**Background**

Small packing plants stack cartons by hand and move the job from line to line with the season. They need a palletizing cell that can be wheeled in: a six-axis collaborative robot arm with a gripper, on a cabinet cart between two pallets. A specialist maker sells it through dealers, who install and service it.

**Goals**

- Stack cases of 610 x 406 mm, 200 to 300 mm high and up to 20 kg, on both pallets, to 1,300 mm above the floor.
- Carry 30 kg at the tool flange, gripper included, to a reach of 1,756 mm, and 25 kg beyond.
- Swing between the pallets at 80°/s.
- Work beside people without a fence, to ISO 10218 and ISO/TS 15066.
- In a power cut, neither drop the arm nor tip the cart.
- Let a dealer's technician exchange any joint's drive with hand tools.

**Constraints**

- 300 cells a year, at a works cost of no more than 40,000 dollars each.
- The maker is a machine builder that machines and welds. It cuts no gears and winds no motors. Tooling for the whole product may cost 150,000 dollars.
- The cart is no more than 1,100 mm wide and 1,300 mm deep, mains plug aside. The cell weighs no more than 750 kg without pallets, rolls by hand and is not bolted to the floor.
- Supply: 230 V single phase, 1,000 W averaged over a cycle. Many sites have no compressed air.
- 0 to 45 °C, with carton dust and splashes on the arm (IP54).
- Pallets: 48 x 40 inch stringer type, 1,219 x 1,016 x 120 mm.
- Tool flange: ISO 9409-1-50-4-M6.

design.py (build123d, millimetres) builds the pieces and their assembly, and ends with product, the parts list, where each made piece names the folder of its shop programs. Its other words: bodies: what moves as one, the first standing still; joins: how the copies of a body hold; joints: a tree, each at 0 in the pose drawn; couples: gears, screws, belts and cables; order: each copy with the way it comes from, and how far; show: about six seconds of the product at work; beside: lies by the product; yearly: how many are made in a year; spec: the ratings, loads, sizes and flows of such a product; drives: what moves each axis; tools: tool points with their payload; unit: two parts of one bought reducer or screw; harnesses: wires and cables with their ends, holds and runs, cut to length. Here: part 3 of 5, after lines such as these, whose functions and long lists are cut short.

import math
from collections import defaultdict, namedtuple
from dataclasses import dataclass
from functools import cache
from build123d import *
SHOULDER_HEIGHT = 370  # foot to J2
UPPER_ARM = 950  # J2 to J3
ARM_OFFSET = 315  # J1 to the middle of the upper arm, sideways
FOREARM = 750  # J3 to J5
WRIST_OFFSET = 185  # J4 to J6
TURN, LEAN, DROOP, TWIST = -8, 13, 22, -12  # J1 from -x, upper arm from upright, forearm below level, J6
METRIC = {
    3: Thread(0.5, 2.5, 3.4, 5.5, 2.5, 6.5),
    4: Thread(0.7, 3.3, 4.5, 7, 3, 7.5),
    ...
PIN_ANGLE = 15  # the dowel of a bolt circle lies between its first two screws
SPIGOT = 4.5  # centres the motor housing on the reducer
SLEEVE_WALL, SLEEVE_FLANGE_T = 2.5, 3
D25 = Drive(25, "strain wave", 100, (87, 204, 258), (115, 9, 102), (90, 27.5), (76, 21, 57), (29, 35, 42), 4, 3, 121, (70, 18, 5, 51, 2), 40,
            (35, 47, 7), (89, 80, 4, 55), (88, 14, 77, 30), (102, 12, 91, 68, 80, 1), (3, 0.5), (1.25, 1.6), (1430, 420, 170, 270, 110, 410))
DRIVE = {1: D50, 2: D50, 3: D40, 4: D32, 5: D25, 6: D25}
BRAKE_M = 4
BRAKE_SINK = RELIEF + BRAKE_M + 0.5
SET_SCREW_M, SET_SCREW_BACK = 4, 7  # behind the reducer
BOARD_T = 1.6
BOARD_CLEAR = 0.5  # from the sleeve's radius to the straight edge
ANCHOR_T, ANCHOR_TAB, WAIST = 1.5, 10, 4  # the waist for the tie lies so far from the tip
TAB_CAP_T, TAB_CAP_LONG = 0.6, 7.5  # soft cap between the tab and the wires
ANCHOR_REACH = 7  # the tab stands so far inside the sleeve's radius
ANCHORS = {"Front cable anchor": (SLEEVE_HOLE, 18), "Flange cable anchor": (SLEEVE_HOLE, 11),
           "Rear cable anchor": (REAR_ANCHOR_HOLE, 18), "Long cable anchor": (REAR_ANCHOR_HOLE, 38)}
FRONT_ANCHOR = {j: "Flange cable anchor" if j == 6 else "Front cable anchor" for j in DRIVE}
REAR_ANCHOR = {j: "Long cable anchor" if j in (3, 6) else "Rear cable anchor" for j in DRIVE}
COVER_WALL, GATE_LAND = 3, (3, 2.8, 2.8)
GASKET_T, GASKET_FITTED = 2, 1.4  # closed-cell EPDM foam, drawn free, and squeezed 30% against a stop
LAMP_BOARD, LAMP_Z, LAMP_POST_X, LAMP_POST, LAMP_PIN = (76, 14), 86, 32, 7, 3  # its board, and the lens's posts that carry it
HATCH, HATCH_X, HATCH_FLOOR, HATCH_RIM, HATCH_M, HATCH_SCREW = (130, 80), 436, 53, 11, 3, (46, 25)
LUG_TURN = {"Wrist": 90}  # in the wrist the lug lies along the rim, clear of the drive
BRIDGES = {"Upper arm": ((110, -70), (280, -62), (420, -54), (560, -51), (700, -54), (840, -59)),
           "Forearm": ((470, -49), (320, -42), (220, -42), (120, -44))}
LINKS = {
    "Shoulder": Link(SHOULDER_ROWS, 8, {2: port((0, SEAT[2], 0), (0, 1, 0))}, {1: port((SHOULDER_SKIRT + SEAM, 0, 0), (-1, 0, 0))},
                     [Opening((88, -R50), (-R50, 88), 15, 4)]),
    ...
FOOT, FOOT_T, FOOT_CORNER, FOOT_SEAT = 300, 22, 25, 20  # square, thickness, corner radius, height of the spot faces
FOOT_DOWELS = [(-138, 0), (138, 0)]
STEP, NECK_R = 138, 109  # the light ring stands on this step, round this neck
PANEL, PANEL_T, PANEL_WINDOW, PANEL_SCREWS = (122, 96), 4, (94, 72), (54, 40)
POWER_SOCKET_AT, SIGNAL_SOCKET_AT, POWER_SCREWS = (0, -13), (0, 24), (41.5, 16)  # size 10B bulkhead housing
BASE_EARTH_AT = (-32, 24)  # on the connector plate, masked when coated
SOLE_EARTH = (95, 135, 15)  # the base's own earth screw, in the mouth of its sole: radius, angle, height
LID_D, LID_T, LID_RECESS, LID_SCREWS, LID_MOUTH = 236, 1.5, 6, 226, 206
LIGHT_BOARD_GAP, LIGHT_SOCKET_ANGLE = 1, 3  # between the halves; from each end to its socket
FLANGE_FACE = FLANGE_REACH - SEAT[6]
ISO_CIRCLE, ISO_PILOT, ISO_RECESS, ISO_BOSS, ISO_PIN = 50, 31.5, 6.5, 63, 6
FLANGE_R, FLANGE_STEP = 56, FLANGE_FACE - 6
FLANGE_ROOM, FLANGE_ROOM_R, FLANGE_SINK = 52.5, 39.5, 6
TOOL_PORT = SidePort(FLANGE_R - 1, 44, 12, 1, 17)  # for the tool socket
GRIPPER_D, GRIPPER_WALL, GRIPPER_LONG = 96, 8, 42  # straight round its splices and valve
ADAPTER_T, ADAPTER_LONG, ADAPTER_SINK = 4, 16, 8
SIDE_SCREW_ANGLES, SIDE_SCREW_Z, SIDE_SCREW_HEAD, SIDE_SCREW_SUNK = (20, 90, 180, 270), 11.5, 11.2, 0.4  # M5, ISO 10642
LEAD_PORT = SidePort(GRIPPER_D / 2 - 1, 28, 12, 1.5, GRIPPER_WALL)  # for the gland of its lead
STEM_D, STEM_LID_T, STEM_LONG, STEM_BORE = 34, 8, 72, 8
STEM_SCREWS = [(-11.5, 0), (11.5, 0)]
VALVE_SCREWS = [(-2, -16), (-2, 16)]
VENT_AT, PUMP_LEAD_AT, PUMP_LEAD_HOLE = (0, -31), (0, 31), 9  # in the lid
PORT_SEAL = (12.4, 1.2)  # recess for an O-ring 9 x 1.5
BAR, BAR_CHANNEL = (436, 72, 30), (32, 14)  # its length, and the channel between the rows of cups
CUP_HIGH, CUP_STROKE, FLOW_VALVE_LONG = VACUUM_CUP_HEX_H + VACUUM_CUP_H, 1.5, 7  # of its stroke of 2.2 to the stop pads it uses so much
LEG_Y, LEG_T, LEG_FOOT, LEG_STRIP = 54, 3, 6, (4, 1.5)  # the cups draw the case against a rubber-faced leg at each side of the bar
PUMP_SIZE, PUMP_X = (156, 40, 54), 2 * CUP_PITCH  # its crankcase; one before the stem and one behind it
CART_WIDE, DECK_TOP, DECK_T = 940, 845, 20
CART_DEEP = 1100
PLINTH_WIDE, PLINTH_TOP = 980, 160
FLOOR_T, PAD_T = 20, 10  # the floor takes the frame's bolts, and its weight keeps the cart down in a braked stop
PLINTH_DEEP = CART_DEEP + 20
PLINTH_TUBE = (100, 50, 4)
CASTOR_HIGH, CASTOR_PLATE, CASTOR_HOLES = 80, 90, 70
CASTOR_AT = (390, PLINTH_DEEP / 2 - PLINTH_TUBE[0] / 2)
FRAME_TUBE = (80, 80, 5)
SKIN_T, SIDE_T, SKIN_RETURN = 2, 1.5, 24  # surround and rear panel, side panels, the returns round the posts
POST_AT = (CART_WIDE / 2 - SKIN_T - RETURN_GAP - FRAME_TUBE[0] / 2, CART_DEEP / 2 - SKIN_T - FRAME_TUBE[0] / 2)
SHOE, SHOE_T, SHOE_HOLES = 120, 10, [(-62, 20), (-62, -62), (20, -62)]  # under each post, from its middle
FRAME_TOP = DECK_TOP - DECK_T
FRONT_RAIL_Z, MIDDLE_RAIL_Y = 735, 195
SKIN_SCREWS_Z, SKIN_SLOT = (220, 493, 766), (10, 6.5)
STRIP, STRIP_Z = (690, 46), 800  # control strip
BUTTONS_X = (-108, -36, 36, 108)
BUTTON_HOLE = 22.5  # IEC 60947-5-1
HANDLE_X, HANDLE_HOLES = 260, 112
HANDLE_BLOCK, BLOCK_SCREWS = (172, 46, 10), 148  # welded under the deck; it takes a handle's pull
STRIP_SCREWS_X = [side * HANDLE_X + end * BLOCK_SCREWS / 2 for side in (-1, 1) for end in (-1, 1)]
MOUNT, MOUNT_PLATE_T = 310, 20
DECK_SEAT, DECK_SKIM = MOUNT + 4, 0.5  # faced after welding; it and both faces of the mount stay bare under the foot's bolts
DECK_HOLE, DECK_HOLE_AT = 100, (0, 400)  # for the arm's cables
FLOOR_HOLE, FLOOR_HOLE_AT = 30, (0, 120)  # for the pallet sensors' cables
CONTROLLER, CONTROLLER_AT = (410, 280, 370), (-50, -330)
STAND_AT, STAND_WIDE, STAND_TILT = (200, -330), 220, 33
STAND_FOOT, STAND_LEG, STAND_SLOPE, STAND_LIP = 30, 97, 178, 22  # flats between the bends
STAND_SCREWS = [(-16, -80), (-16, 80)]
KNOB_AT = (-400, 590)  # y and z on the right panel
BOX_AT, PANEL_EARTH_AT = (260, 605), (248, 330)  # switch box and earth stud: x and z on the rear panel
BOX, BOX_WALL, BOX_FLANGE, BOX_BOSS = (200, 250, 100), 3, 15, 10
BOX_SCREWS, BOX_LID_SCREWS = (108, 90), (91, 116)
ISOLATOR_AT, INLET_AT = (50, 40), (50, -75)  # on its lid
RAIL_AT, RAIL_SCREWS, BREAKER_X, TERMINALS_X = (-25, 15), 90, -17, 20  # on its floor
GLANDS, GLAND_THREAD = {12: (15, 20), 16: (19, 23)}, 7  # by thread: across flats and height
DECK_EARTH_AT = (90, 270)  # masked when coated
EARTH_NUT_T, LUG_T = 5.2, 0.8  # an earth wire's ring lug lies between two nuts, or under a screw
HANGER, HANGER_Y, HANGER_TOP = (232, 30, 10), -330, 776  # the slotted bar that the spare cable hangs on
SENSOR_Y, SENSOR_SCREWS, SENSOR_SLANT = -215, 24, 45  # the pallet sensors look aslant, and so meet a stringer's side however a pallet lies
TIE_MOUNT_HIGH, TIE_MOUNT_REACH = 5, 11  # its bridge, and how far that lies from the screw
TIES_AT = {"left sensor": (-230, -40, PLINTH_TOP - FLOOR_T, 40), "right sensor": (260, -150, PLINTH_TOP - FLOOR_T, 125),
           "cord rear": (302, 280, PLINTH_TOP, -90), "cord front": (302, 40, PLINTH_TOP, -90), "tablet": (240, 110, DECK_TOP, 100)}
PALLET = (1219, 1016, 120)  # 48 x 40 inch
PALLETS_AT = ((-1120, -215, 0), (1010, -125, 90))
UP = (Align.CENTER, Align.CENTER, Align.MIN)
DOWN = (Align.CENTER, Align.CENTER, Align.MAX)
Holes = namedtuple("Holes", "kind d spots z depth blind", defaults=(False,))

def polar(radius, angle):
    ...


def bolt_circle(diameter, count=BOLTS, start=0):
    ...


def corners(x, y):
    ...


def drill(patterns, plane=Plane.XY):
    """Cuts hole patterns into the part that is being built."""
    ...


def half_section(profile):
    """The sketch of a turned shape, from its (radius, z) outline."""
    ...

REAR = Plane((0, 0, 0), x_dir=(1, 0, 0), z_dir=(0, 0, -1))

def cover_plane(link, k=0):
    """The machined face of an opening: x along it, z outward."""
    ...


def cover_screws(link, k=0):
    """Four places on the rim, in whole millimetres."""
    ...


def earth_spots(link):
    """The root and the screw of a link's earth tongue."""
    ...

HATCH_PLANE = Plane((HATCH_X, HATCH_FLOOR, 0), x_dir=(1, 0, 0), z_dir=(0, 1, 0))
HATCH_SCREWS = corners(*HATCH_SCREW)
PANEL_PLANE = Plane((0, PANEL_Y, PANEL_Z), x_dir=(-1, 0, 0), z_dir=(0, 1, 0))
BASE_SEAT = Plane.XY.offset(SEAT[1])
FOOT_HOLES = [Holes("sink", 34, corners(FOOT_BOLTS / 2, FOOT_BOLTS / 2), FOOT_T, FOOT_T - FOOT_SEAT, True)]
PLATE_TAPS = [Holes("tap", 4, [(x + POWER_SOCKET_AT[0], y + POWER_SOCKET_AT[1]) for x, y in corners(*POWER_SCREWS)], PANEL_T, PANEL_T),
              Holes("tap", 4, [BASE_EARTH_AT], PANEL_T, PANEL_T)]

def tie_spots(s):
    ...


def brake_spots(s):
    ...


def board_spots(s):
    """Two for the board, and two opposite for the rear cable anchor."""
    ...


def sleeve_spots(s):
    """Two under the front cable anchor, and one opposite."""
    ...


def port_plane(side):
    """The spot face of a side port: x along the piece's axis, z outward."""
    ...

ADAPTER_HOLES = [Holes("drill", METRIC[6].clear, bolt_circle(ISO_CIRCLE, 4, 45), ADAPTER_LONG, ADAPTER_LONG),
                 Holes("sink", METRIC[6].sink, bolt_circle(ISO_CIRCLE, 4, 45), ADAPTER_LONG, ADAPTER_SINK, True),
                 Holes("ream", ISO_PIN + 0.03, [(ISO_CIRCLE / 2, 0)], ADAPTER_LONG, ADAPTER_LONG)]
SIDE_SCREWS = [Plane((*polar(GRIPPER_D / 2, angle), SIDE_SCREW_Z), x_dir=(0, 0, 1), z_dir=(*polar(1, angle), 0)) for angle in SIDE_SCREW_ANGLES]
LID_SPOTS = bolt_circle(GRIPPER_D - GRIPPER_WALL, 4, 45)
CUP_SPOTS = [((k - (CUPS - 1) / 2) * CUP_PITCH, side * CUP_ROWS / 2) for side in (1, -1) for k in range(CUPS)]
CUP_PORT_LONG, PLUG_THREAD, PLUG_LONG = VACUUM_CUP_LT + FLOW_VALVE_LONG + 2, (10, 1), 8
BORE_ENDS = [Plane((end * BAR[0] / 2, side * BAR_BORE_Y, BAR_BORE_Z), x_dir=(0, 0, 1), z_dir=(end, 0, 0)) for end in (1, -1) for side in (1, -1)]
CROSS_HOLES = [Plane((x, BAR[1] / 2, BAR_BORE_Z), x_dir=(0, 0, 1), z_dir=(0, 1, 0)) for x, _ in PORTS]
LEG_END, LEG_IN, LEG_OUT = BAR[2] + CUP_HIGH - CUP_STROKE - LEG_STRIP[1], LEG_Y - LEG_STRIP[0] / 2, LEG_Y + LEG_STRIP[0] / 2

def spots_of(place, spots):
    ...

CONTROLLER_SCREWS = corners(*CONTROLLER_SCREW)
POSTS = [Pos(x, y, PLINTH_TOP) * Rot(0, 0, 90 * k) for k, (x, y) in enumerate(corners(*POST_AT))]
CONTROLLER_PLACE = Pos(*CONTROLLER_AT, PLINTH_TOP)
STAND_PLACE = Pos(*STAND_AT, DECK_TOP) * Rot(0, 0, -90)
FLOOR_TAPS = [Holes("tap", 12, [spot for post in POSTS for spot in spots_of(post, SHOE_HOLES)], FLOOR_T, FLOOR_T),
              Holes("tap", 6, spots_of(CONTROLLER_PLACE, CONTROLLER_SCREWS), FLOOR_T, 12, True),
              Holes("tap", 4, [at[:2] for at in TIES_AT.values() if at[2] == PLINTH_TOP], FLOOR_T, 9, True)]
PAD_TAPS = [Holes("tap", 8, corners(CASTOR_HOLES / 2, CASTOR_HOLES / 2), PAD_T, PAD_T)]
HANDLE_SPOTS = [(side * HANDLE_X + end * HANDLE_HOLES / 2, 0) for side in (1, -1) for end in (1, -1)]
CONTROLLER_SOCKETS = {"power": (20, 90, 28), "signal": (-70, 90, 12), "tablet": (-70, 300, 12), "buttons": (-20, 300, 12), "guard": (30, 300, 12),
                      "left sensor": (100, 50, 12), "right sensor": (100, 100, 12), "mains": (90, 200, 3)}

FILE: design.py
def make_button(head, high):
    """A 22 mm button; its bezel stands on z = 0, and its socket is at the back. Plunger and body are one piece"""
    with BuildPart() as button:
        revolve(half_section([(0, -38), (10, -38), (10, -16), (11, -16), (11, 0), (14.5, 0), (14.5, 6, 1), (9, 6), (9, high - 6), (head / 2, high - 6), (head / 2, high, 2), (0, high)]
                             if high > 12 else [(0, -38), (10, -38), (10, -16), (11, -16), (11, 0), (14.5, 0), (14.5, 8, 1), (head / 2, 8), (head / 2, high, 1), (0, high)]), Axis.Z)
    return button.part


def make_handle():
    with BuildPart() as handle:
        with BuildSketch(Plane.XZ) as bow:
            Rectangle(HANDLE_HOLES + 14, 36, align=UP[1:])
            fillet(bow.vertices().group_by(Axis.Y)[-1], 14)
            with Locations((0, 6)):
                RectangleRounded(HANDLE_HOLES - 14, 40, 7, mode=Mode.SUBTRACT)
        extrude(amount=9, both=True)
        drill([Holes("tap", 5, [(side * HANDLE_HOLES / 2, 0) for side in (1, -1)], 0, 12)], REAR)
    return handle.part


def make_panel_knob():
    """Flat, so that it stays inside the plinth's outline."""
    with BuildPart() as knob:
        revolve(half_section([(0, 0), (9, 0), (9, 9), (20, 12), (20, 18, 2), (0, 18)]), Axis.Z)
        drill([Holes("tap", 6, [(0, 0)], 0, 12)], REAR)
    return knob.part


RAIL_SPOTS = [(RAIL_AT[0] + side * RAIL_SCREWS / 2, RAIL_AT[1]) for side in (1, -1)]
RAIL_Z = BOX_WALL + BOX_BOSS - BOX[2]
# The box's threaded entries: the gland's thread, and its seat
ENTRIES = {"cord": (16, Plane((RAIL_AT[0] + BREAKER_X, -BOX[1] / 2, RAIL_Z + 25), x_dir=(1, 0, 0), z_dir=(0, -1, 0))),
           "panel": (12, Plane((BOX_AT[0] - PANEL_EARTH_AT[0], -BOX[1] / 2, RAIL_Z + 25), x_dir=(1, 0, 0), z_dir=(0, -1, 0))),
           "frame": (12, Plane((RAIL_AT[0] + TERMINALS_X, 95, -BOX[2]), x_dir=(1, 0, 0), z_dir=(0, 0, -1)))}


def make_switch_box():
    """Its flange lies on the panel at z = 0."""
    wide, high, deep = BOX
    with BuildPart() as box:
        with BuildSketch():
            RectangleRounded(wide, high, 6)
        extrude(amount=-deep)
        with BuildSketch():
            RectangleRounded(wide + 2 * BOX_FLANGE, high + BOX_FLANGE, 6)
            with Locations(*corners(*BOX_SCREWS)):
                Circle(METRIC[5].clear / 2, mode=Mode.SUBTRACT)
        extrude(amount=BOX_WALL)
        with BuildSketch(Plane.XY.offset(BOX_WALL)):
            Rectangle(wide - 2 * BOX_WALL, high - 2 * BOX_WALL)
            with Locations(*corners(wide / 2, high / 2)):  # posts for the lid's screws
                RectangleRounded(30, 30, 6, mode=Mode.SUBTRACT)
        extrude(amount=-deep, mode=Mode.SUBTRACT)
        with Locations(*[(*spot, RAIL_Z) for spot in RAIL_SPOTS]):
            Cylinder(6, BOX_BOSS, align=DOWN)
        for d, plane in ENTRIES.values():
            with Locations(plane):
                Cylinder(d / 2 + BOX_WALL, GLAND_THREAD, align=DOWN)
            drill([Holes("tap", d, [(0, 0)], 0, GLAND_THREAD)], plane)
        drill([Holes("tap", 4, corners(*BOX_LID_SCREWS), BOX_WALL, 12), Holes("tap", 5, RAIL_SPOTS, RAIL_Z, 11)])
    return box.part


def make_switch_box_lid():
    with BuildPart() as lid:
        with BuildSketch():
            RectangleRounded(*BOX[:2], 6)
            with Locations(*corners(*BOX_LID_SCREWS)):
                Circle(METRIC[4].clear / 2, mode=Mode.SUBTRACT)
            with Locations(ISOLATOR_AT):
                Circle(BUTTON_HOLE / 2, mode=Mode.SUBTRACT)
            with Locations(INLET_AT):
                RectangleRounded(32.5, 25, 1, mode=Mode.SUBTRACT)  # IEC 60320 C20, snap-in
        extrude(amount=BOX_WALL)
    return lid.part


def make_isolator_knob():
    """Handle and face plate are one piece"""
    with BuildPart() as knob:
        with BuildSketch():
            RectangleRounded(48, 48, 5)
        extrude(amount=6)
        Cylinder(19, 14, align=UP)
        Box(10, 40, 30, align=UP)
        Cylinder(11, 14, align=DOWN)
    return knob.part


def make_isolator_switch():
    with BuildPart() as switch:
        with Locations((0, 0, -BOX_WALL)):
            Box(46, 54, 56, align=DOWN)
        Cylinder(11, 15, align=DOWN, mode=Mode.SUBTRACT)
    return switch.part


def make_mains_inlet():
    with BuildPart() as inlet:
        Box(38, 30, 3, align=UP)
        Box(31.6, 24.1, 22, align=DOWN)
        with Locations((0, 0, -BOX_WALL)):  # barbs
            Box(12, 26, 3, align=DOWN)
        with Locations((0, 0, 3)):
            Box(28.5, 21, 19, align=DOWN, mode=Mode.SUBTRACT)
    return inlet.part


def make_mounting_rail():
    """Top-hat rail 35 x 7.5, IEC 60715."""
    side = [(13.5, 0), (13.5, 6.5), (17.5, 6.5), (17.5, 7.5), (12.5, 7.5), (12.5, 1)]
    with BuildPart() as rail:
        with BuildSketch(Plane.YZ):
            Polygon(*side, *[(-y, z) for y, z in reversed(side)], align=None)
        extrude(amount=RAIL_SCREWS / 2 + 10, both=True)
        with GridLocations(RAIL_SCREWS, 0, 2, 1):
            Hole(METRIC[5].clear / 2)
    return rail.part


def make_rail_unit(wide, high, deep, nose):
    """A breaker or a row of terminals, snapped on the rail."""
    side = [(17.6, 7.5), (17.6, 6.4), (16.9, 6.4), (17.6, 3), (high / 2, 3), (high / 2, deep), (22, deep), (22, deep + nose)]
    with BuildPart() as unit:
        with BuildSketch(Plane.YZ):
            Polygon(*side, *[(-y, z) for y, z in reversed(side)], align=None)
        extrude(amount=wide / 2, both=True)
    return unit.part


def make_grommet(hole, plate, wall=4):
    r, edge = hole / 2, 0.375 * wall
    with BuildPart() as grommet:
        revolve(half_section([(r - wall, 3, edge), (r + wall + 1, 3, edge), (r + wall + 1, 0), (r, 0), (r, -plate), (r + edge, -plate), (r, -plate - 3),
                              (r - wall, -plate - 3, edge)]), Axis.Z)
    return grommet.part


def make_tie_mount():
    with BuildPart() as mount:
        with BuildSketch():
            with Locations((TIE_MOUNT_REACH / 2, 0)):
                RectangleRounded(TIE_MOUNT_REACH + 12, 12, 2)
            Circle(METRIC[4].clear / 2, mode=Mode.SUBTRACT)
        extrude(amount=1.5)
        with Locations((TIE_MOUNT_REACH, 0)):
            Box(9, 6, TIE_MOUNT_HIGH, align=UP)
        with Locations((TIE_MOUNT_REACH, 0, 1.5)):
            Box(5, 6, 2, align=UP, mode=Mode.SUBTRACT)
    return mount.part


def make_pallet_sensor():
    """Hangs under z = 0 and looks along x."""
    with BuildPart() as sensor:
        with Locations((12, 0)):
            Box(44, 34, 12, align=DOWN)
        with GridLocations(0, SENSOR_SCREWS, 1, 2):
            Hole(METRIC[4].clear / 2)
    return sensor.part


def make_pallet():
    """Its nailed boards are one piece"""
    long, wide, high = PALLET
    board, stringer = 16, 38
    with BuildPart() as pallet:
        with Locations((0, 0, board)):
            with GridLocations(0, (wide - stringer) / 2, 1, 3):
                Box(long, stringer, high - 2 * board, align=UP)
        with BuildSketch(Plane.XZ):  # fork notches
            with Locations((-330, board), (330, board)):
                RectangleRounded(260, 100, 20)
        extrude(amount=wide, both=True, mode=Mode.SUBTRACT)
        for z, count, pitch, width in ((high - board, 7, 132, 114), (0, 3, 140, 89)):
            with Locations((0, 0, z)):
                with GridLocations(long - 140, 0, 2, 1):
                    Box(140, wide, board, align=UP)
                with GridLocations(pitch, 0, count, 1):
                    Box(width, wide, board, align=UP)
    return pallet.part


# ================================================================ Where each copy stands, what holds it, and when it goes in
# Cap screws are class 12.9, and the foundry heat treats the castings to T6. In frame, arm and gripper, threads have
# a polyamide coat that locks and seals them, and reducer flanges and torque sensors are laid in flange sealant.
PLACES, BODIES, JOINS, ORDER = defaultdict(list), defaultdict(list), [], []
STANDARD = {}  # the screws and dowels that are used
ANCHORED = {}  # the anchor and its cap, by the name of their tie
READY = {}  # for each joint: its board, and the last screw that goes in before its harnesses

FLIP = REAR.location
ABOVE, BELOW = (0, 0, 1), (0, 0, -1)
WORLD = Location()


def frame(origin, x, z):
    return Plane(origin, x_dir=x, z_dir=z).location


def point(place, *xyz):
    return [round(v, 4) for v in (place * Pos(*xyz)).position]


def way(place, *xyz):
    return [round(v, 7) for v in (place * Pos(*xyz)).position - place.position]


def fit(piece, place, body="cart", **joins):
    """One copy; joins name what it is pressed, glued or welded to."""
    PLACES[piece].append(place)
    copy = f"{piece}-{len(PLACES[piece])}"
    BODIES[body].append(copy)
    JOINS.extend([copy, other, kind] for kind, others in joins.items() for other in ([others] if isinstance(others, str) else others))
    return copy


def of_joint(piece, j):
    """The copy of a drive's piece in joint j."""
    return f"{piece} {DRIVE[j].size}-{[k for k in DRIVE if DRIVE[k] is DRIVE[j]].index(j) + 1}"


def put(copies, place=None, side=ABOVE, travel=60):
    step = {"put": [copies] if isinstance(copies, str) else copies}
    return step | {"from": way(place, *side), "travel": travel} if place else step


def from_the_left(step, *first):
    """Into the cabinet through its open left side; first: the moves nearest its place."""
    return {"put": step["put"], "path": [*map(list, first), [-CART_WIDE, 0, 0]]}


def one_by_one(step):
    return [step | {"put": [copy]} for copy in step["put"]]


def group(name, steps, place, side=ABOVE, travel=60):
    return [{"group": name, "steps": steps}, put("@" + name, place, side, travel)]


def screws(m, length, place, spots, z, body="cart", kind="Cap screw"):
    """The step that drives a pattern of screws whose heads bear at height z."""
    piece = f"{kind} M{m}x{length}"
    STANDARD[piece] = {"bought": f"{'ISO4762' if kind == 'Cap screw' else 'ISO7380'} M{m}x{length}"}
    return put([fit(piece, place * Pos(x, y, z), body) for x, y in spots], place, ABOVE, length + 2)


def dowel(d, length, place, spot, z, body, host):
    """The step that presses a dowel half way into a face at height z."""
    piece = f"Dowel {d}x{length}"
    STANDARD[piece] = {"bought": f"ISO2338 {d}x{length}"}
    return put(fit(piece, place * Pos(*spot, z - length / 2), body, press=host), place, ABOVE, length)


BASE = Pos(0, 0, DECK_TOP - DECK_SKIM + MOUNT_PLATE_T)
AT_J2 = BASE * Pos(0, 0, SHOULDER_HEIGHT) * Rot(0, 0, TURN)
AT_J3 = AT_J2 * Rot(0, LEAN, 0) * Pos(0, 0, UPPER_ARM) * Rot(0, -LEAN - DROOP, 0)
AT_J5 = AT_J3 * Pos(-FOREARM, 0, 0)
FRAMES = {
    "Shoulder": AT_J2 * frame((0, 0, 0), BELOW, (1, 0, 0)),
    "Upper arm": AT_J2 * Rot(0, LEAN, 0) * frame((0, ARM_OFFSET, 0), ABOVE, (1, 0, 0)),
    "Elbow": AT_J3 * frame((0, 0, 0), (-1, 0, 0), BELOW),
    "Forearm": AT_J5,
    "Wrist": AT_J5 * Rot(0, DROOP, 0) * frame((0, WRIST_OFFSET, 0), BELOW, (-1, 0, 0)),
}
# For each joint: the link that holds its drive and the link on its output, each with its body and the drive's frame in it
Side = namedtuple("Side", "link body place")
HOST = {1: Side("Base", "cart", BASE * BASE_SEAT.location)}
HOST |= {j: Side(name, name.lower(), FRAMES[name] * plane.location) for name, link in LINKS.items() for j, plane in link.seats.items()}
MATE = {j: Side(name, name.lower(), FRAMES[name] * plane.location) for name, link in LINKS.items() for j, plane in link.skirts.items()}
MATE[6] = Side("Tool flange", "flange", HOST[6].place * Rot(0, 0, TWIST))
GRIPPER = MATE[6].place * Pos(0, 0, FLANGE_FACE)
STEM = GRIPPER * Pos(0, 0, GRIPPER_LONG) * Rot(0, 0, 90)
CUP_BAR = STEM * Pos(0, 0, STEM_LONG)
VALVE = STEM * Pos(0, 0, -2) * FLIP
PUMPS = [CUP_BAR * Rot(0, 0, turn) * Pos(PUMP_X, 0) * FLIP for turn in (0, 180)]
TOOL_SOCKET, LEAD_GLAND = MATE[6].place * port_plane(TOOL_PORT).location, GRIPPER * port_plane(LEAD_PORT).location
CONNECTORS = BASE * PANEL_PLANE.location * Pos(0, 0, PANEL_T)
COVERS = {"Shoulder": ("Shoulder", 0), "Lower arm end": ("Upper arm", 0), "Upper arm end": ("Upper arm", 1), "Elbow": ("Elbow", 0), "Forearm": ("Forearm", 0), "Wrist": ("Wrist", 0)}
# The seat of each casting's earth lug: z out of the face, x the way its wire leaves
EARTHS = {"Base": BASE * frame((*polar(*SOLE_EARTH[:2]), SOLE_EARTH[2]), polar(-1, SOLE_EARTH[1]), BELOW)}
EARTHS |= {link: FRAMES[link] * cover_plane(link).location * frame(spot, Vector(spot) - Vector(root), ABOVE) * Rot(0, 0, LUG_TURN.get(link, 0))
           for link in LINKS for root, spot in [earth_spots(link)]}
EARTHED = {2: ("Base", "Shoulder", "Upper arm"), 4: ("Elbow",), 6: ("Forearm", "Wrist")}  # by the harness that ends at this joint

# Faces of the cart; z points outward
FRONT = frame((0, -CART_DEEP / 2, 0), (1, 0, 0), (0, -1, 0))
BACK = frame((0, CART_DEEP / 2, 0), (-1, 0, 0), (0, 1, 0))
RIGHT = frame((POST_AT[0] + FRAME_TUBE[0] / 2, 0, 0), (0, 1, 0), (1, 0, 0))
LEFT = frame((-POST_AT[0] - FRAME_TUBE[0] / 2, 0, 0), (0, -1, 0), (-1, 0, 0))
TURNED = Rot(0, 180, 0)
STRIP_PLACE = FRONT * Pos(0, STRIP_Z, 0)
SWITCH_BOX, PANEL_EARTH = (BACK * Pos(-x, z, 0) for x, z in (BOX_AT, PANEL_EARTH_AT))
ISOLATOR, INLET = (SWITCH_BOX * Pos(*at, 2 * BOX_WALL) for at in (ISOLATOR_AT, INLET_AT))
RAIL = SWITCH_BOX * Pos(*RAIL_AT, RAIL_Z)
DECK_EARTHS = [Pos(*DECK_EARTH_AT, DECK_TOP), Pos(*DECK_EARTH_AT, FRAME_TOP) * FLIP]
BREAKER, TERMINALS = (RAIL * Pos(x, 0) for x in (BREAKER_X, TERMINALS_X))
SENSORS = [Pos(side * (PLINTH_WIDE - PLINTH_TUBE[0]) / 2, SENSOR_Y, CASTOR_HIGH + PAD_T) * Rot(0, 0, SENSOR_SLANT + 90 - 90 * side) for side in (-1, 1)]
SLOPE = STAND_PLACE * Pos(3 * SKIN_T, 0, 2 * SKIN_T + STAND_LEG) * Rot(0, STAND_TILT, 0) * Pos(STAND_SLOPE + SKIN_T, 0, 2 * SKIN_T) * Rot(0, 0, 90)
HANGER_PLACE = frame((POST_AT[0] - FRAME_TUBE[0] / 2, HANGER_Y, HANGER_TOP - HANGER[2]), (-1, 0, 0), ABOVE)
TIE_MOUNTS = {name: Pos(x, y, z) * Rot(0, 0, turn) * (FLIP if z < PLINTH_TOP else WORLD) for name, (x, y, z, turn) in TIES_AT.items()}


def build_plinth():
    """MIG welded upside down on the floor plate."""
    z, inner = PLINTH_TOP - FLOOR_T - PLINTH_TUBE[1] / 2, PLINTH_WIDE / 2 - PLINTH_TUBE[0]
    floor = fit("Floor plate", Pos(0, 0, PLINTH_TOP - FLOOR_T))
    sides = [fit("Plinth side tube", frame((side * (inner + PLINTH_TUBE[0] / 2), PLINTH_DEEP / 2, z), (1, 0, 0), (0, -1, 0)), weld=floor) for side in (-1, 1)]
    crosses = [fit("Plinth cross tube", frame((-inner, y, z), (0, 1, 0), (1, 0, 0)), weld=[floor, *sides]) for y in (-CASTOR_AT[1], CASTOR_AT[1])]
    pads = [fit("Castor pad", Pos(x, y, CASTOR_HIGH), weld=[crosses[y > 0], sides[x > 0]]) for x, y in corners(*CASTOR_AT)]
    aprons = [fit(piece, frame((0, side * PLINTH_DEEP / 2, 0), (-side, 0, 0), (0, side, 0)), weld=[floor, crosses[side > 0], sides[side * end < 0]])
              for piece, end in (("Apron", -1), ("Short apron", 1)) for side in (-1, 1)]
    steps = [put(floor), *(put(copies, WORLD, BELOW, 130) for copies in (sides, crosses, pads, aprons))]
    castors = [Pos(x, y) * Rot(0, 0, 0 if x > 0 else 180) for x, y in corners(*CASTOR_AT)]
    steps.append(put([fit("Levelling castor", place) for place in castors], WORLD, BELOW))
    steps.append(screws(8, 16, FLIP, [spot for place in castors for spot in spots_of(place, PAD_TAPS[0].spots)], 7 - CASTOR_HIGH))
    for place in SENSORS:
        steps += [put(fit("Pallet sensor", place), WORLD, BELOW), screws(4, 16, place * FLIP, [(0, SENSOR_SCREWS / 2), (0, -SENSOR_SCREWS / 2)], 12)]
    return steps + [put(fit("Floor grommet", Pos(*FLOOR_HOLE_AT, PLINTH_TOP), snap=floor), WORLD)]


def build_frame():
    """MIG welded, then bolted on the plinth."""
    half, z = FRAME_TUBE[0] / 2, FRAME_TOP - FRAME_TUBE[0] / 2
    deck = fit("Deck", Pos(0, 0, FRAME_TOP))
    posts = [fit("Post", place * Pos(0, 0, SHOE_T), weld=deck) for place in POSTS]
    sides = [fit("Side rail", frame((side * POST_AT[0], POST_AT[1] - half, z), (1, 0, 0), (0, -1, 0)), weld=[deck, *ends]) for side, ends in ((-1, posts[1:3]), (1, posts[::3]))]
    crosses = [fit("Cross rail", frame((half - POST_AT[0], y, high), (0, 1, 0), (1, 0, 0)), weld=ends) for y, high, ends in (
        (-POST_AT[1], FRONT_RAIL_Z, posts[2:]), (-MIDDLE_RAIL_Y, z, [deck, *sides]), (MIDDLE_RAIL_Y, z, [deck, *sides]), (POST_AT[1], z, [deck, *posts[:2]]))]
    hanger = fit("Cable hanger", HANGER_PLACE, weld=sides[1])
    blocks = [fit("Handle block", STRIP_PLACE * Pos(side * HANDLE_X, 0, -SKIN_T - HANDLE_BLOCK[2]), weld=deck) for side in (-1, 1)]
    shoes = [fit("Post shoe", place, weld=post) for place, post in zip(POSTS, posts)]
    steps = group("frame", [put(deck), *(put(copies, WORLD, BELOW, 700) for copies in (blocks, posts, sides, crosses, hanger, shoes))], WORLD)
    steps += one_by_one(put([fit("Washer M12", Pos(*spot, PLINTH_TOP + SHOE_T)) for spot in FLOOR_TAPS[0].spots], WORLD, ABOVE, 20))
    steps += one_by_one(screws(12, 30, WORLD, FLOOR_TAPS[0].spots, PLINTH_TOP + SHOE_T + 2.5))
    steps += [*(dowel(10, 40, BASE, spot, -MOUNT_PLATE_T / 2, "cart", deck) for spot in FOOT_DOWELS), put(fit("Arm mount", BASE * Pos(0, 0, -MOUNT_PLATE_T)), WORLD)]
    return steps + [put(fit("Deck grommet", Pos(*DECK_HOLE_AT, DECK_TOP), snap=deck), WORLD)]


def build_drive(j):
    """A drive is built on its reducer, from the back."""
    s, (_, body, place), rotor = DRIVE[j], HOST[j], f"J{j} rotor"
    rear, n = place * FLIP, s.size
    reducer = [fit(f"Reducer housing {n}", place, body), fit(f"Reducer output {n}", MATE[j].place, MATE[j].body), fit(f"Reducer input {n}", place, rotor)]
    shaft = fit(f"Rotor shaft {n}", place, rotor, press=reducer[2])
    housing = fit(f"Motor housing {n}", place, body)
    stator = fit(f"Stator {n}", place, body, glue=housing)
    steps = [put(reducer), put(shaft, rear)]
    for side in (1, -1):
        radial = place * frame((0, side * (s.shaft[2] / 2 + 3.5), s.back - SET_SCREW_BACK), (1, 0, 0), (0, side, 0))
        steps.append(put(fit("Set screw M4x4", radial, rotor), radial, ABOVE, 14))
    steps += [put(fit(f"Motor O-ring {n}", place * Pos(0, 0, s.back - SPIGOT + 2.25), body), rear, ABOVE, 120),
              put(fit(f"Rotor {n}", place, rotor, glue=shaft), rear, ABOVE, 100),
              put([fit(f"Bearing inner ring {n}", place, rotor, press=shaft), fit(f"Bearing outer ring {n}", place, body)], rear)]
    steps += group(f"J{j} motor", [put(housing), put(fit(f"Wave spring {n}", place, body), place, ABOVE, 80), put(stator, place, ABOVE, 80),
                                   put(fit(f"Motor socket {n}", place, body, glue=housing), rear)], rear, ABOVE, 120)
    steps += [screws(*s.housing[2:], rear, tie_spots(s), -s.wall_back, body),
              put([fit(f"Brake body {n}", place, body), fit(f"Brake disc {n}", place, rotor)], rear),
              put(fit(f"Motor encoder ring {n}", place, rotor), rear),
              put(fit(f"Encoder mount {n}", place, body), rear),
              screws(BRAKE_M, s.brake[3], rear, brake_spots(s), -s.mount_back - BRAKE_SINK, body)]
    return steps


def seat_drive(j):
    s, (link, body, place) = DRIVE[j], HOST[j]
    return [dowel(s.pin, s.pin_long, place, polar(s.flange[2] / 2, PIN_ANGLE), 0, body, f"{link}-1"),
            *group(f"J{j} drive", build_drive(j), place, ABOVE, 170),
            screws(s.m, s.seat_bolt_long, place, bolt_circle(s.flange[2]), s.flange[1], body)]


def fit_anchor(tie, piece, place, body):
    """Its tab gets a cap before it goes in."""
    anchor = fit(piece, place, body)
    cap = fit("Tab cap", place * Pos(ANCHOR_T / 2 - ANCHOR_REACH, 0, ANCHORS[piece][1]), body, glue=anchor)
    ANCHORED[tie] = anchor, cap
    return group(anchor.lower(), [put(anchor), put(cap, place, ABOVE, 20)], place, ABOVE, 10)


def fit_sensor(j):
    """The bare sensor lies with its hub on an anvil and takes its dowel."""
    s, (_, body, place) = DRIVE[j], MATE[j]
    sensor = fit("Flange torque sensor" if j == 6 else f"Torque sensor {s.size}", place, body)
    top, spots = s.sensor_top + SLEEVE_FLANGE_T, sleeve_spots(s)
    steps = [put(sensor), dowel(s.pin, s.pin_long, place * FLIP, polar(s.output[2] / 2, -PIN_ANGLE), -s.output[1], body, sensor),
             put(fit(f"Strain gauge ring {s.size}", place, body, glue=sensor), place), put(fit(f"Cable sleeve {s.size}", place, body), place, ABOVE, 220)]
    return steps + [*fit_anchor(f"front {j}", FRONT_ANCHOR[j], place * Pos(s.sleeve_r, 0, top), body),
                    screws(3, 10, place, spots[:2], top + ANCHOR_T, body), screws(3, 10, place, spots[2:], top, body)]


def line_skirt(j):
    """Torque sensor, cable sleeve and lip seal go into a link before it meets the drive."""
    s, (link, body, place) = DRIVE[j], MATE[j]
    mouth = place * FLIP
    return [dowel(s.pin, s.pin_long, mouth, polar(s.sensor[2] / 2, -PIN_ANGLE), -s.sensor_top, body, f"{link}-1"),
            *group(f"J{j} sensor", fit_sensor(j), mouth, ABOVE, 100),
            screws(s.m, s.rim_bolt_long, mouth, bolt_circle(s.sensor[2]), -s.output[1] - s.m - 1.4, body),
            put(fit(f"Lip seal {s.size}", place, body, press=f"{link}-1"), mouth, ABOVE, 170)]


def hub_screws(j):
    s, (_, body, place) = DRIVE[j], MATE[j]
    return screws(s.m, s.bolt_long, place, bolt_circle(s.output[2]), s.sensor_top, body)


def board_seat(j):
    return HOST[j].place * FLIP * Pos(0, 0, -DRIVE[j].mount_back)


def fit_encoder(j):
    """Through the open corner or the base's sole, once the sleeve has come through the drive."""
    s, body, deck = DRIVE[j], HOST[j].body, board_seat(j)
    board = fit(s.encoders.board, deck * Pos(s.sleeve_r + BOARD_CLEAR, 0), body)
    steps = [put(fit(f"Output encoder ring {s.size}", MATE[j].place, MATE[j].body), deck, ABOVE, 15),
             put(board, deck, ABOVE, 10), screws(3, 8, deck, board_spots(s)[::3], BOARD_T, body),
             *fit_anchor(f"rear {j}", REAR_ANCHOR[j], deck * Rot(0, 0, 180) * Pos(s.sleeve_r, 0), body), screws(3, 8, deck, board_spots(s)[1:3], ANCHOR_T, body)]
    READY[j] = board, steps[-1]["put"][-1]
    return steps


def earth_screw(link):
    place = EARTHS[link] * Pos(0, 0, LUG_T)
    return put(fit("Earth screw", place, "cart" if link == "Base" else link.lower()), place, ABOVE, 12)


def build_base():
    base, sole = fit("Base", BASE), BASE * FLIP
    steps = [put(base)]
    for piece, start in (("Light board", 90 - LIGHT_SOCKET_ANGLE), ("Light ring", 0)):  # glue: thermal tape and a bed of silicone, which both peel off
        for half in (BASE * Pos(0, 0, STEP) * Rot(0, 0, start + turn) for turn in (0, 180)):
            steps.append(put(fit(piece, half, glue=base), half, (0, 1, 0), 130))
    steps += seat_drive(1)
    plate = [put(fit("Connector plate", CONNECTORS * Pos(0, 0, -PANEL_T))), put(fit("Power socket", CONNECTORS * Pos(POWER_SOCKET_AT)), CONNECTORS),
             screws(4, 8, CONNECTORS, PLATE_TAPS[0].spots, 4), put(fit("Signal socket", CONNECTORS * Pos(SIGNAL_SOCKET_AT)), CONNECTORS),
             put(fit("Socket nut", CONNECTORS * Pos(*SIGNAL_SOCKET_AT, -PANEL_T - 3)), CONNECTORS, BELOW)]
    steps.append(put(fit("Connector gasket", BASE * PANEL_PLANE.offset(-GASKET_FITTED).location), CONNECTORS))
    lid = [*group("connector plate", plate, CONNECTORS), screws(4, 10, CONNECTORS, corners(*PANEL_SCREWS), 0),
           put(fit("Base gasket", sole * Pos(0, 0, -LID_RECESS - GASKET_FITTED)), sole), put(fit("Base lid", sole * Pos(0, 0, -LID_RECESS)), sole),
           screws(4, 8, sole, bolt_circle(LID_SCREWS, 6), LID_T - LID_RECESS, kind="Button screw")]
    return steps, lid


def build_arm():
    """From the base outward, with a harness after every second joint; the covers go on last."""
    steps, lid = build_base()
    for j, name in enumerate(LINKS, 1):
        link = [put(fit(name, FRAMES[name], name.lower()))]
        for k in LINKS[name].skirts:
            link += line_skirt(k)
        if j == 3:  # the elbow holds this drive, and its output stands on the upper arm
            link += [*seat_drive(3), put(fit("Guard ring", HOST[4].place, "elbow", glue="Elbow-1"), HOST[4].place)]
        steps += [*group(name.lower(), link, HOST[j].place, BELOW if j == 3 else ABOVE, 230), hub_screws(j), *fit_encoder(j)]
        steps += map(earth_screw, EARTHED.get(j, ()))
        if j != 2:
            steps += seat_drive(j + 1)
    place = MATE[6].place
    flange = fit("Tool flange", place, "flange")
    steps += [*group("J6 sensor", fit_sensor(6), place, ABOVE, 150), hub_screws(6), *fit_encoder(6), *map(earth_screw, EARTHED[6])]
    steps += group("tool flange", [put(flange), dowel(D25.pin, D25.pin_long, place * FLIP, polar(D25.sensor[2] / 2, -PIN_ANGLE), -D25.sensor_top, "flange", flange),
                                   put(fit("Lip seal 25", place, "flange", press=flange), place, BELOW),
                                   put(fit("Tool socket", TOOL_SOCKET, "flange"), TOOL_SOCKET)], place)
    steps.append(screws(4, 25, place, bolt_circle(D25.sensor[2]), FLANGE_STEP - FLANGE_SINK, "flange"))
    covers = {name: (link, cover_plane(link, k), LINKS[link].openings[k].m, cover_screws(link, k)) for name, (link, k) in COVERS.items()}
    for name, (link, plane, m, spots) in (covers | {"Hatch": ("Forearm", HATCH_PLANE, HATCH_M, HATCH_SCREWS)}).items():
        place, body = FRAMES[link] * plane.location, link.lower()
        cover = fit(f"{name} cover", place, body)
        closing = [put(cover, place, ABOVE, 110)]
        if link == "Shoulder":
            lens = fit("Status lens", place, body, glue=cover)
            lamp = fit("Status board", place * Pos(0, 0, LAMP_Z), body, glue=lens)
            closing = group("lamp cover", [put(cover), put(lens, place), put(lamp, place, BELOW)], place, ABOVE, 110)
        steps += [put(fit(f"{name} gasket", place, body), place, ABOVE, 110), *closing, screws(m, 12 if m == 4 else 10, place, spots, GASKET_FITTED + COVER_WALL, body)]
    washers = [fit("Washer M16", BASE * Pos(*spot, FOOT_SEAT)) for spot in FOOT_HOLES[0].spots]
    return [*group("arm", steps + lid, BASE), *one_by_one(put(washers, BASE, ABOVE, 20)), *one_by_one(screws(16, 65, BASE, FOOT_HOLES[0].spots, FOOT_SEAT + 3))]


def build_gripper():
    """It is built, wired and tried on the bench, and goes on the adapter as a unit."""
    web, stem = BAR[2] - BAR_CHANNEL[1], fit("Gripper stem", STEM, "flange")
    bar = fit("Cup bar", CUP_BAR, "flange")
    unit = [put(stem), put(fit("Lead grommet", VALVE * Pos(PUMP_LEAD_AT), "flange", snap=stem), VALVE),
            put(fit("Port O-ring", VALVE * Pos(0, 0, PORT_SEAL[1] / 2), "flange"), VALVE), put(fit("Release valve", VALVE, "flange"), VALVE), screws(3, 8, VALVE, VALVE_SCREWS, 4, "flange"),
            put(fit("Gripper housing", GRIPPER, "flange"), VALVE), screws(4, 16, STEM, LID_SPOTS, STEM_LID_T, "flange"), put(fit("Lead gland", LEAD_GLAND, "flange"), LEAD_GLAND, ABOVE, 20),
            put(fit("Port O-ring", CUP_BAR * Pos(0, 0, -PORT_SEAL[1] / 2), "flange"), STEM), put(bar, STEM), screws(5, 25, CUP_BAR, STEM_SCREWS, web, "flange")]
    for pump in PUMPS:
        unit += [put(fit("Port O-ring", pump * Pos(0, 0, PORT_SEAL[1] / 2), "flange"), pump), put(fit("Vacuum pump", pump, "flange")) | {"path": [way(pump, 0, 0, 4), way(pump, 0, 100, 0)]},
                 screws(5, 25, pump * FLIP, STEM_SCREWS, web, "flange")]
    for mouth in (CUP_BAR * plane.location for plane in BORE_ENDS + CROSS_HOLES):
        unit.append(put(fit("Screw plug", mouth, "flange"), mouth))
    for place in (CUP_BAR * Pos(*spot, BAR[2]) for spot in CUP_SPOTS):
        unit += [put(fit("Flow valve", place * Pos(0, 0, FLOW_VALVE_LONG - CUP_PORT_LONG), "flange"), STEM),
                 put([fit("Cup fitting", place * FLIP, "flange"), fit("Suction cup", place * FLIP, "flange")], STEM)]
    unit.append(put([fit("Leg strip", CUP_BAR * Pos(0, side * LEG_Y, LEG_END), "flange", glue=bar) for side in (1, -1)], STEM))
    steps = [dowel(ISO_PIN, 12, GRIPPER, (ISO_CIRCLE / 2, 0), 0, "flange", "Tool flange-1"), put(fit("Tool adapter", GRIPPER, "flange"), GRIPPER),
             screws(6, 16, GRIPPER, ADAPTER_HOLES[0].spots, ADAPTER_LONG - ADAPTER_SINK, "flange") | {"travel": 2 * ADAPTER_LONG}, *group("gripper", unit, GRIPPER)]
    heads = [GRIPPER * plane.offset(-SIDE_SCREW_SUNK).location for plane in SIDE_SCREWS]
    return steps + [put(fit("Countersunk screw M5x16", head, "flange"), head, ABOVE, 20) for head in heads]


def build_switch_box(panel):
    """The rear panel takes the box on the bench."""
    stud = PANEL_EARTH * Pos(0, 0, -SKIN_T) * FLIP
    rail = fit("Mounting rail", RAIL)
    back = [put(panel), put(fit("Switch box", SWITCH_BOX), BACK, ABOVE, 110), screws(5, 12, SWITCH_BOX, corners(*BOX_SCREWS), BOX_WALL, kind="Button screw"),
            put([fit("Nut M5", SWITCH_BOX * Pos(*spot, -SKIN_T) * FLIP) for spot in corners(*BOX_SCREWS)], BACK, BELOW),
            put(rail, BACK, ABOVE, 110), screws(5, 10, SWITCH_BOX, RAIL_SPOTS, RAIL_Z + 1, kind="Button screw"),
            put([fit("Circuit breaker", BREAKER, snap=rail), fit("Terminal block", TERMINALS, snap=rail)], BACK, ABOVE, 110),
            screws(6, 16, PANEL_EARTH, [(0, 0)], 0, kind="Button screw"), put(fit("Earth nut", stud), stud)]
    for name, (_, plane) in ENTRIES.items():
        place = SWITCH_BOX * plane.location
        back.append(put(fit("Cord gland" if name == "cord" else "Earth gland", place), place, ABOVE, 20))
    return group("back", back, BACK, ABOVE, 140)


def shut_switch_box():
    """The mains and earth wires are in, and the left side is still open."""
    stud, lid = PANEL_EARTH * Pos(0, 0, -SKIN_T - EARTH_NUT_T - LUG_T) * FLIP, fit("Switch box lid", SWITCH_BOX * Pos(0, 0, BOX_WALL))
    fitted = [put(lid), put(fit("Mains inlet", INLET, snap=lid), BACK), put(fit("Isolator knob", ISOLATOR), BACK), put(fit("Isolator switch", ISOLATOR), BACK, BELOW)]
    return [from_the_left(put(fit("Lock nut", stud)), way(stud, 0, 0, 14), (0, -140, 0)),
            from_the_left(screws(6, 10, DECK_EARTHS[1], [(0, 0)], LUG_T, kind="Button screw"), (0, 0, -100)),
            *group("switch box lid", fitted, BACK, ABOVE, 70), screws(4, 12, SWITCH_BOX, corners(*BOX_LID_SCREWS), 2 * BOX_WALL)]


def build_cabinet():
    """Controller, panels, switch box, controls and tablet."""
    steps = [put(fit("Controller", CONTROLLER_PLACE), WORLD, (0, -1, 0), 400), screws(6, 20, CONTROLLER_PLACE, CONTROLLER_SCREWS, 12)]
    for place in TIE_MOUNTS.values():
        steps += [put(fit("Tie mount", place), place, ABOVE, 20), screws(4, 8, place, [(0, 0)], 1.5, kind="Button screw")]
    steps += [screws(6, 10, DECK_EARTHS[0], [(0, 0)], LUG_T, kind="Button screw"), screws(4, 6, CONNECTORS, [BASE_EARTH_AT], LUG_T, kind="Button screw")]
    strip = [put(fit("Control strip", STRIP_PLACE)), put([fit("Handle", STRIP_PLACE * Pos(side * HANDLE_X, 0, SKIN_T)) for side in (-1, 1)], FRONT),
             screws(5, 12, STRIP_PLACE * FLIP, HANDLE_SPOTS, 0, kind="Button screw"),
             put([fit("Push button" if x != BUTTONS_X[-1] else "Emergency stop button", STRIP_PLACE * Pos(x, 0, SKIN_T)) for x in BUTTONS_X], FRONT),
             put([fit("Button nut", STRIP_PLACE * Pos(x, 0) * FLIP) for x in BUTTONS_X], FRONT, BELOW)]
    for piece, face, half, z in (("Front surround", FRONT, POST_AT[0], 0), ("Right panel", RIGHT, POST_AT[1], SIDE_T), ("Rear panel", BACK, POST_AT[0], 0), ("Left panel", LEFT, POST_AT[1], SIDE_T)):
        panel = fit(piece, face if z else face * TURNED)
        if face is BACK:
            steps += build_switch_box(panel)
        elif face is RIGHT:
            knob = RIGHT * Pos(KNOB_AT)
            steps += group("right side", [put(panel), put(fit("Panel knob", knob * Pos(0, 0, SIDE_T)), RIGHT), screws(6, 10, knob * FLIP, [(0, 0)], 0, kind="Button screw")], RIGHT)
        else:
            steps.append(put(panel, face))
        steps.append(screws(5, 10, face, [(side * half, high) for side in (1, -1) for high in SKIN_SCREWS_Z], z, kind="Button screw"))
        if face is BACK:
            steps += shut_switch_box()
    steps += [*group("control strip", strip, FRONT), screws(5, 12, STRIP_PLACE, [(x, 0) for x in STRIP_SCREWS_X], SKIN_T, kind="Button screw")]
    stand = fit("Tablet stand", STAND_PLACE)
    return steps + [put(stand, WORLD), screws(6, 10, STAND_PLACE, STAND_SCREWS, SKIN_T, kind="Button screw"), put(fit("Teach tablet", SLOPE, rests=stand), SLOPE)]


ORDER += build_plinth() + build_frame() + build_arm() + build_gripper() + build_cabinet()
ORDER.append(put([fit("Pallet", Pos(x, y) * Rot(0, 0, turn)) for x, y, turn in PALLETS_AT], WORLD, (0, -1, 0), 1400))


# ================================================================ Wiring
# Supplies
#   230 V, 13 A, in the shut switch box: inlet, isolator, breaker, and a sheathed cord to the controller. Earth goes from the box's
#     terminals to controller, rear panel and deck, and on to the base. One AWG16 earth wire runs through the arm, with a splice and
#     a wire of its own to each motor and to the earth screw of each of the six castings: 0.05 ohm from the base to the wrist.
#   Motors, 200 V: the controller's six-axis amplifier, U V W to each. At full speed their back EMF is 175 V. J1 and J2 take 8 A (12.5 at
#     the peak) through contacts for 16 A or more, J3 4.8 (7.8) through contacts for 9, J4 2.5 (4.6), J5 and J6 1.3 (2.8) through contacts for 5.
#   Brakes, 24 V, 3.5 A in all: the controller's brake outputs, a pair to each. They close when the supply is cut.
#   Pumps, 24 V, 7.5 A through contacts for 12 A or more; release valve, 0.1 A; light ring, 0.06 A: short-proof outputs of the controller.
#     A stop leaves the pumps on and the valve shut.
#   All of these run in the robot power cable, and from the base on in the arm's three power harnesses and the light lead.
#   Boards, 24 V, 0.3 A, and the RS-485 buses of channels A and B: robot signal cable, then from joint board to joint board in three signal harnesses.
#     Each channel makes its own 5 V for one encoder and one torque bridge; channel A of J2 also lights the status lamp in red, green or blue.
#     A jacketed cable would not bear the joints' twist of up to 1340 degrees a metre; the thickest single wire bears 1700. The signals are loose
#     wires, twisted in pairs, in a bundle of their own, whose screen is a slack sleeve of tinned copper braid; its drain wire is earthed in the controller.
# Inputs of the controller: three buttons, two pallet sensors and the vacuum switch; on two channels of the safety board, the stop buttons of
#   cart and tablet and the socket for the cell's scanners. That board also compares channels A and B. A stop is of category 1: the motors
#   slow the arm at 200 degrees a second squared, and then amplifier and brake supply are cut. The controller's fans are its own.
MOTOR_WIRES = {50: (16, 8), 40: (16, 4.8), 32: (22, 2.5), 25: (24, 1.3)}  # drive size: AWG, amps
BRAKE_AMPS = {50: 0.8, 40: 0.6, 32: 0.45, 25: 0.4}
PHASES = {"U": "brown", "V": "black", "W": "grey"}
BUS = ["+24V", "GND", "BUS_A_P", "BUS_A_N", "SCREEN", "BUS_B_P", "BUS_B_N"]  # pins of a bus plug; a board has them twice, in and out
BRIDGE = ["+5V_A", "BRIDGE_A_P", "BRIDGE_A_N", "TEMP_A", "GND", "SCREEN", "+5V_B", "BRIDGE_B_P", "BRIDGE_B_N", "TEMP_B", "GND"]
LAMP = ["RED", "GREEN", "BLUE", "GND"]
SIGNAL_COLOURS = {"+24V": "red", "+5V_A": "pink", "+5V_B": "violet", "GND": "black", "SCREEN": "grey", "TEMP_A": "orange", "TEMP_B": "blue", **{net: net.lower() for net in LAMP[:3]},
                  **{f"{kind}_{pole}": colour for kind in ("BUS", "BRIDGE") for pole, colour in (("A_P", "white"), ("A_N", "brown"), ("B_P", "green"), ("B_N", "yellow"))}}
EARTH_WIRE = "AWG16 PTFE flex green-yellow"
PUMP_AMPS = 3.75
TOOL = {"PUMP": ("AWG16 PTFE flex brown", 2 * PUMP_AMPS), "RELEASE": ("AWG22 PTFE flex white", 0.1), "TOOL_0V": ("AWG16 PTFE flex blue", 2 * PUMP_AMPS), "VACUUM": ("AWG22 PTFE flex black", 0.01)}
MAINS = {"L": "brown", "N": "blue", "PE": "green-yellow"}
STRAP = "4 mm2 green-yellow"
BUNDLE, SIGNAL_BUNDLE = {1: 9, 2: 7.9, 3: 7.9, 4: 5.9, 5: 5.3, 6: 4.6}, 4.8  # across, in each joint's sleeve

# The harnesses part at plugs behind the upper arm's lower cover and behind the forearm's hatch, between two tie bridges, and in the flange.
# Each has its kind and its offset in z: the plug for the AWG16 wires, the one for the finer wires, and the one for the buses.
Parting = namedtuple("Parting", "inner outer body place plugs")
PARTINGS = {
    2: Parting("Base", "Elbow", "upper arm", FRAMES["Upper arm"] * Pos(195, -52),
               {"elbow plug": ("Mega-Fit 2x3", 16), "wrist plug": ("Micro-Fit 2x10", 0), "arm bus plug": ("Micro-Fit 2x4", -13)}),
    4: Parting("Elbow", "Wrist", "forearm", FRAMES["Forearm"] * Pos(395, -33) * Rot(0, 0, 180),
               {"hatch supply plug": ("Mega-Fit 2x2", 15), "hatch plug": ("Micro-Fit 2x6", 0), "hatch bus plug": ("Micro-Fit 2x4", -13)}),
    6: Parting("Wrist", "Tool", "flange", MATE[6].place * Rot(0, 0, 45) * Pos(0, -26, 45), {"flange plug": ("Mini-Fit 2x2", 0)}),
}
HCS_AMPS = 12  # the flange plug has the high-current contacts of its series
# The power socket's three modules, in the order of their contacts, and its earth terminal
CONTACTS = [(x + 4.4 * (k // rows), 26 * (k % rows) / (rows - 1) - 13) for x, count, rows in ((-17, 8, 4), (-2, 12, 6), (10.5, 17, 6)) for k in range(count)] + [(-27, 0)]
# Free length of each stretch, between the ends and holds that it names
CUT = {
    "pump fork, pump 1": 120, "pump fork, pump 2": 120, "power, foot": 55, "foot, fork 1": 265, "fork 1, rear 1": 36, "fork 1, motor 1": 140,
    "fork 1, brake 1": 55, "fork 1, base earth": 115, "rear 1, front 1": 260, "front 1, fork 2": 95, "fork 2, rear 2": 36, "fork 2, motor 2": 75,
    "fork 2, brake 2": 115, "fork 2, shoulder earth": 115, "rear 2, front 2": 260, "front 2, arm tie 1": 230, "front 2, upper arm earth": 165,
    "arm tie 1, elbow plug": 80, "arm tie 1, wrist plug": 85, "elbow plug beyond, arm tie 2": 75, "wrist plug beyond, arm tie 2": 80,
    "arm tie 2, arm tie 3": 144, "arm tie 3, arm tie 4": 144, "arm tie 4, arm tie 5": 144, "arm tie 5, arm tie 6": 144, "arm tie 6, front 3": 185,
    "rear 3, front 3": 252, "fork 3, rear 3": 37, "fork 3, motor 3": 90, "fork 3, brake 3": 105, "fork 3, rear 4": 33, "fork 3, motor 4": 60,
    "fork 3, brake 4": 75, "fork 3, elbow earth": 95, "rear 4, front 4": 199, "front 4, forearm tie 1": 70, "forearm tie 1, hatch supply plug": 70,
    "forearm tie 1, hatch plug": 75, "hatch supply plug beyond, forearm tie 2": 65, "hatch plug beyond, forearm tie 2": 70, "forearm tie 2, forearm tie 3": 103,
    "forearm tie 3, forearm tie 4": 103, "forearm tie 4, fork 5": 100, "fork 5, rear 5": 30, "fork 5, motor 5": 30, "fork 5, brake 5": 85,
    "fork 5, forearm earth": 55, "rear 5, front 5": 185, "front 5, fork 6": 49, "fork 6, rear 6": 31, "fork 6, motor 6": 85, "fork 6, brake 6": 55,
    "fork 6, wrist earth": 60, "rear 6, front 6": 195, "front 6, flange plug": 75, "bus 0, signal fork 1": 240, "signal fork 1, signal rear 1": 39,
    "signal fork 1, bus 1": 34, "signal fork 1, bridge 1": 35, "signal rear 1, signal front 1": 244, "signal front 1, gauge 1": 100,
    "signal front 1, signal fork 2": 130, "signal fork 2, signal rear 2": 39, "signal fork 2, bus 2": 34, "signal fork 2, bridge 2": 35,
    "signal fork 2, lamp out": 27, "signal fork 2, lamp": 160, "signal rear 2, signal front 2": 244, "signal front 2, gauge 2": 100,
    "signal front 2, signal arm tie 1": 230, "signal arm tie 1, arm bus plug": 85, "arm bus plug beyond, signal arm tie 2": 85,
    "signal arm tie 2, signal arm tie 3": 144, "signal arm tie 3, signal arm tie 4": 144, "signal arm tie 4, signal arm tie 5": 144,
    "signal arm tie 5, signal arm tie 6": 144, "signal arm tie 6, signal front 3": 190, "signal rear 3, signal front 3": 250, "signal front 3, gauge 3": 90,
    "signal fork 3, signal rear 3": 43, "signal fork 3, bus 3": 60, "signal fork 3, bridge 3": 65, "signal fork 3, signal rear 4": 38,
    "signal fork 3, bus 4": 45, "signal fork 3, bridge 4": 45, "signal rear 4, signal front 4": 196, "signal front 4, gauge 4": 70,
    "signal front 4, signal forearm tie 1": 75, "signal forearm tie 1, hatch bus plug": 75, "hatch bus plug beyond, signal forearm tie 2": 75,
    "signal forearm tie 2, signal forearm tie 3": 103, "signal forearm tie 3, signal forearm tie 4": 103, "signal forearm tie 4, signal fork 5": 125,
    "signal fork 5, signal rear 5": 25, "signal fork 5, bus 5": 34, "signal fork 5, bridge 5": 35, "signal rear 5, signal front 5": 185,
    "signal front 5, gauge 5": 65, "signal front 5, signal fork 6": 70, "signal fork 6, signal rear 6": 26, "signal fork 6, bus 6": 50,
    "signal fork 6, bridge 6": 55, "signal rear 6, signal front 6": 195, "signal front 6, gauge 6": 50, "flange plug beyond, tool": 85,
    "tool plug, lead gland": 205, "sheath, splices": 30, "sheath, valve": 50, "splices, pump fork": 70, "light out, light in": 40,
    "power base, power loop 0": 1235, "power loop 0, power loop 1": 1135, "power loop 1, power loop 2": 1135, "power loop 2, power plug": 605,
    "signal base, signal loop 0": 1280, "signal loop 0, signal loop 1": 1130, "signal loop 1, signal loop 2": 1130, "signal loop 2, signal plug": 595,
    "start, hold fork": 120, "hold fork, reset fork": 75, "hold, hold fork": 50, "reset fork, stop fork": 75, "reset, reset fork": 50, "stop, stop fork": 50,
    "stop fork, button tie": 170, "button tie, button plug": 350, "light, light contacts": 215, "lead gland, sheath": 20, "tablet, tablet tie": 4630,
    "tablet tie, tablet plug": 1575, "left sensor, left sensor tie": 290, "left sensor tie, left sensor plug": 820, "right sensor, right sensor tie": 235,
    "right sensor tie, right sensor plug": 935, "inlet, isolator in": 100, "inlet, earth in": 165, "isolator out, breaker in": 175,
    "breaker out, cord sheath": 80, "earth out, cord sheath": 95, "cord sheath, cord gland": 30, "cord gland, cord rear tie": 470,
    "cord rear tie, cord front tie": 250, "cord front tie, mains plug": 420, "panel terminal, panel gland": 120, "panel gland, panel stud": 150,
    "frame terminal, frame gland": 75, "frame gland, under deck": 310, "on deck, base earth": 210,
}


def end(copy, by, place, at, out, row=(1, 0, 0), **more):
    return {"on": copy, "by": by, "at": point(place, *at), "out": way(place, *out), "row": way(place, *row), **more}


def hold(place, at, along, **more):
    return {"at": point(place, *at), "along": way(place, *along), **more}


def on_mount(name, d):
    return hold(TIE_MOUNTS[name], (TIE_MOUNT_REACH, 0, TIE_MOUNT_HIGH + d / 2), (1, 0, 0), tie=f"Tie mount-{list(TIE_MOUNTS).index(name) + 1}")


def run(start, finish, *points, place=WORLD, **more):
    return {"via": [start, CUT.get(f"{start}, {finish}", 0), *(point(place, *at) for at in points), finish], **more}


def on_controller(name, by, **more):
    y, z, out = CONTROLLER_SOCKETS[name]
    return end("Controller-1", by, CONTROLLER_PLACE, (CONTROLLER[0] / 2 + out, y, z), (1, 0, 0), (0, 1, 0), **more)


def on_contacts(numbers):
    """The contacts are crimped and pushed into the insert, not soldered"""
    back = CONNECTORS * Pos(*POWER_SOCKET_AT, -6)
    return end("Power socket-1", "solder", back, (0, 0, 0), BELOW, pins={str(k): point(back, *CONTACTS[k - 1]) for k in numbers}, fitted_in_place=True)


def lead(name, after, ends, runs, holds=None, **content):
    return {"name": name, "after": after, "ends": ends, "holds": holds or {}, "runs": runs, **content}


def lines(first):
    """What the power socket feeds from this joint outward: for each net its last pin, its wire and its amps."""
    feeds = {}
    for j in range(first, len(DRIVE) + 1):
        awg, amps = MOTOR_WIRES[DRIVE[j].size]
        feeds |= {f"J{j}_{net}": (f"motor {j}.{pin}", f"AWG{awg} PTFE flex {colour}", amps) for pin, (net, colour) in enumerate(PHASES.items(), 1)}
        feeds |= {f"J{j}_BRAKE_{pin}": (f"brake {j}.{pin}", f"AWG26 PTFE flex {colour}", BRAKE_AMPS[DRIVE[j].size]) for pin, colour in ((1, "orange"), (2, "violet"))}
    return feeds | {net: (f"tool.{pin}", *wire) for pin, (net, wire) in enumerate(TOOL.items(), 1)}


def socket_contacts():
    """J1, J2 and the pumps have the 16 A module, the other motors the second, and the rest of the 24 V lines the third."""
    feeds = lines(1)
    nets = sorted(feeds, key=lambda net: 0 if feeds[net][2] > 5 else 1 if feeds[net][0].startswith("motor") else 2)
    return {net: k for k, net in enumerate(nets, 1)} | {"PE": len(CONTACTS)}


def harness_name(part, signal=False):
    return "Tool lead" if part == "Tool" else f"{part} signal harness" if signal else f"{part} harness"


def parted(j, inner, signal=False):
    """The ends of one side of the parting beyond joint j, and the pin of each net."""
    parting, ends, pins = PARTINGS[j], {}, {}
    mine, other = ("", " beyond") if inner else (" beyond", "")
    feeds = lines(j + 1)
    thick = [net for net, (_, wire, _) in feeds.items() if wire.startswith("AWG16")]
    carried = [list(feeds)] if j == 6 else [["PE", *thick], [net for net in feeds if net not in thick], BUS]
    for (name, (by, z)), nets in zip(parting.plugs.items(), carried):
        if (nets is BUS) == signal:
            ends[name + mine] = {"by": by, "at": point(parting.place, 0, 0, z), "out": way(parting.place, -1 if inner else 1, 0, 0), "row": way(parting.place, 0, 1, 0), "body": parting.body,
                                 "mates": f"{harness_name(parting.outer if inner else parting.inner, signal)}.{name}{other}", **({"amps": HCS_AMPS} if j == 6 else {})}
            pins |= {net: f"{name}{mine}.{pin}" for pin, net in enumerate(nets, 1)}
    return ends, pins


def tie_heights(j):
    s = DRIVE[j]
    return s.mount_back - ANCHORS[REAR_ANCHOR[j]][1] + WAIST, s.sensor_top + SLEEVE_FLANGE_T + ANCHORS[FRONT_ANCHOR[j]][1] - WAIST


def through_sleeve(harness, j, d, side, prefix="", **more):
    (rear, front), names = tie_heights(j), (f"{prefix}rear {j}", f"{prefix}front {j}")
    x, y = DRIVE[j].sleeve_r - ANCHOR_REACH - TAB_CAP_T - d / 2, side * d / 2
    turned = Vector(way(HOST[j].place, 0, 1, 0)).dot(Vector(way(MATE[j].place, 0, 1, 0))) < 0
    harness["holds"] |= {names[0]: hold(HOST[j].place, (-x, y, rear), ABOVE, tie=ANCHORED[f"rear {j}"][1]),
                         names[1]: hold(MATE[j].place, (x, -y if turned else y, front), ABOVE, tie=ANCHORED[f"front {j}"][1])}
    harness["runs"].append(run(*names, **more))


def on_bridges(link, d, side, prefix=""):
    """The ties along a long link, from its root outward."""
    return [(f"{prefix}{link.split()[-1].lower()} tie {k}", hold(FRAMES[link], (x, top + d / 2, side * d / 2), (1, 0, 0), tie=f"{link}-1")) for k, (x, top) in enumerate(BRIDGES[link], 1)]
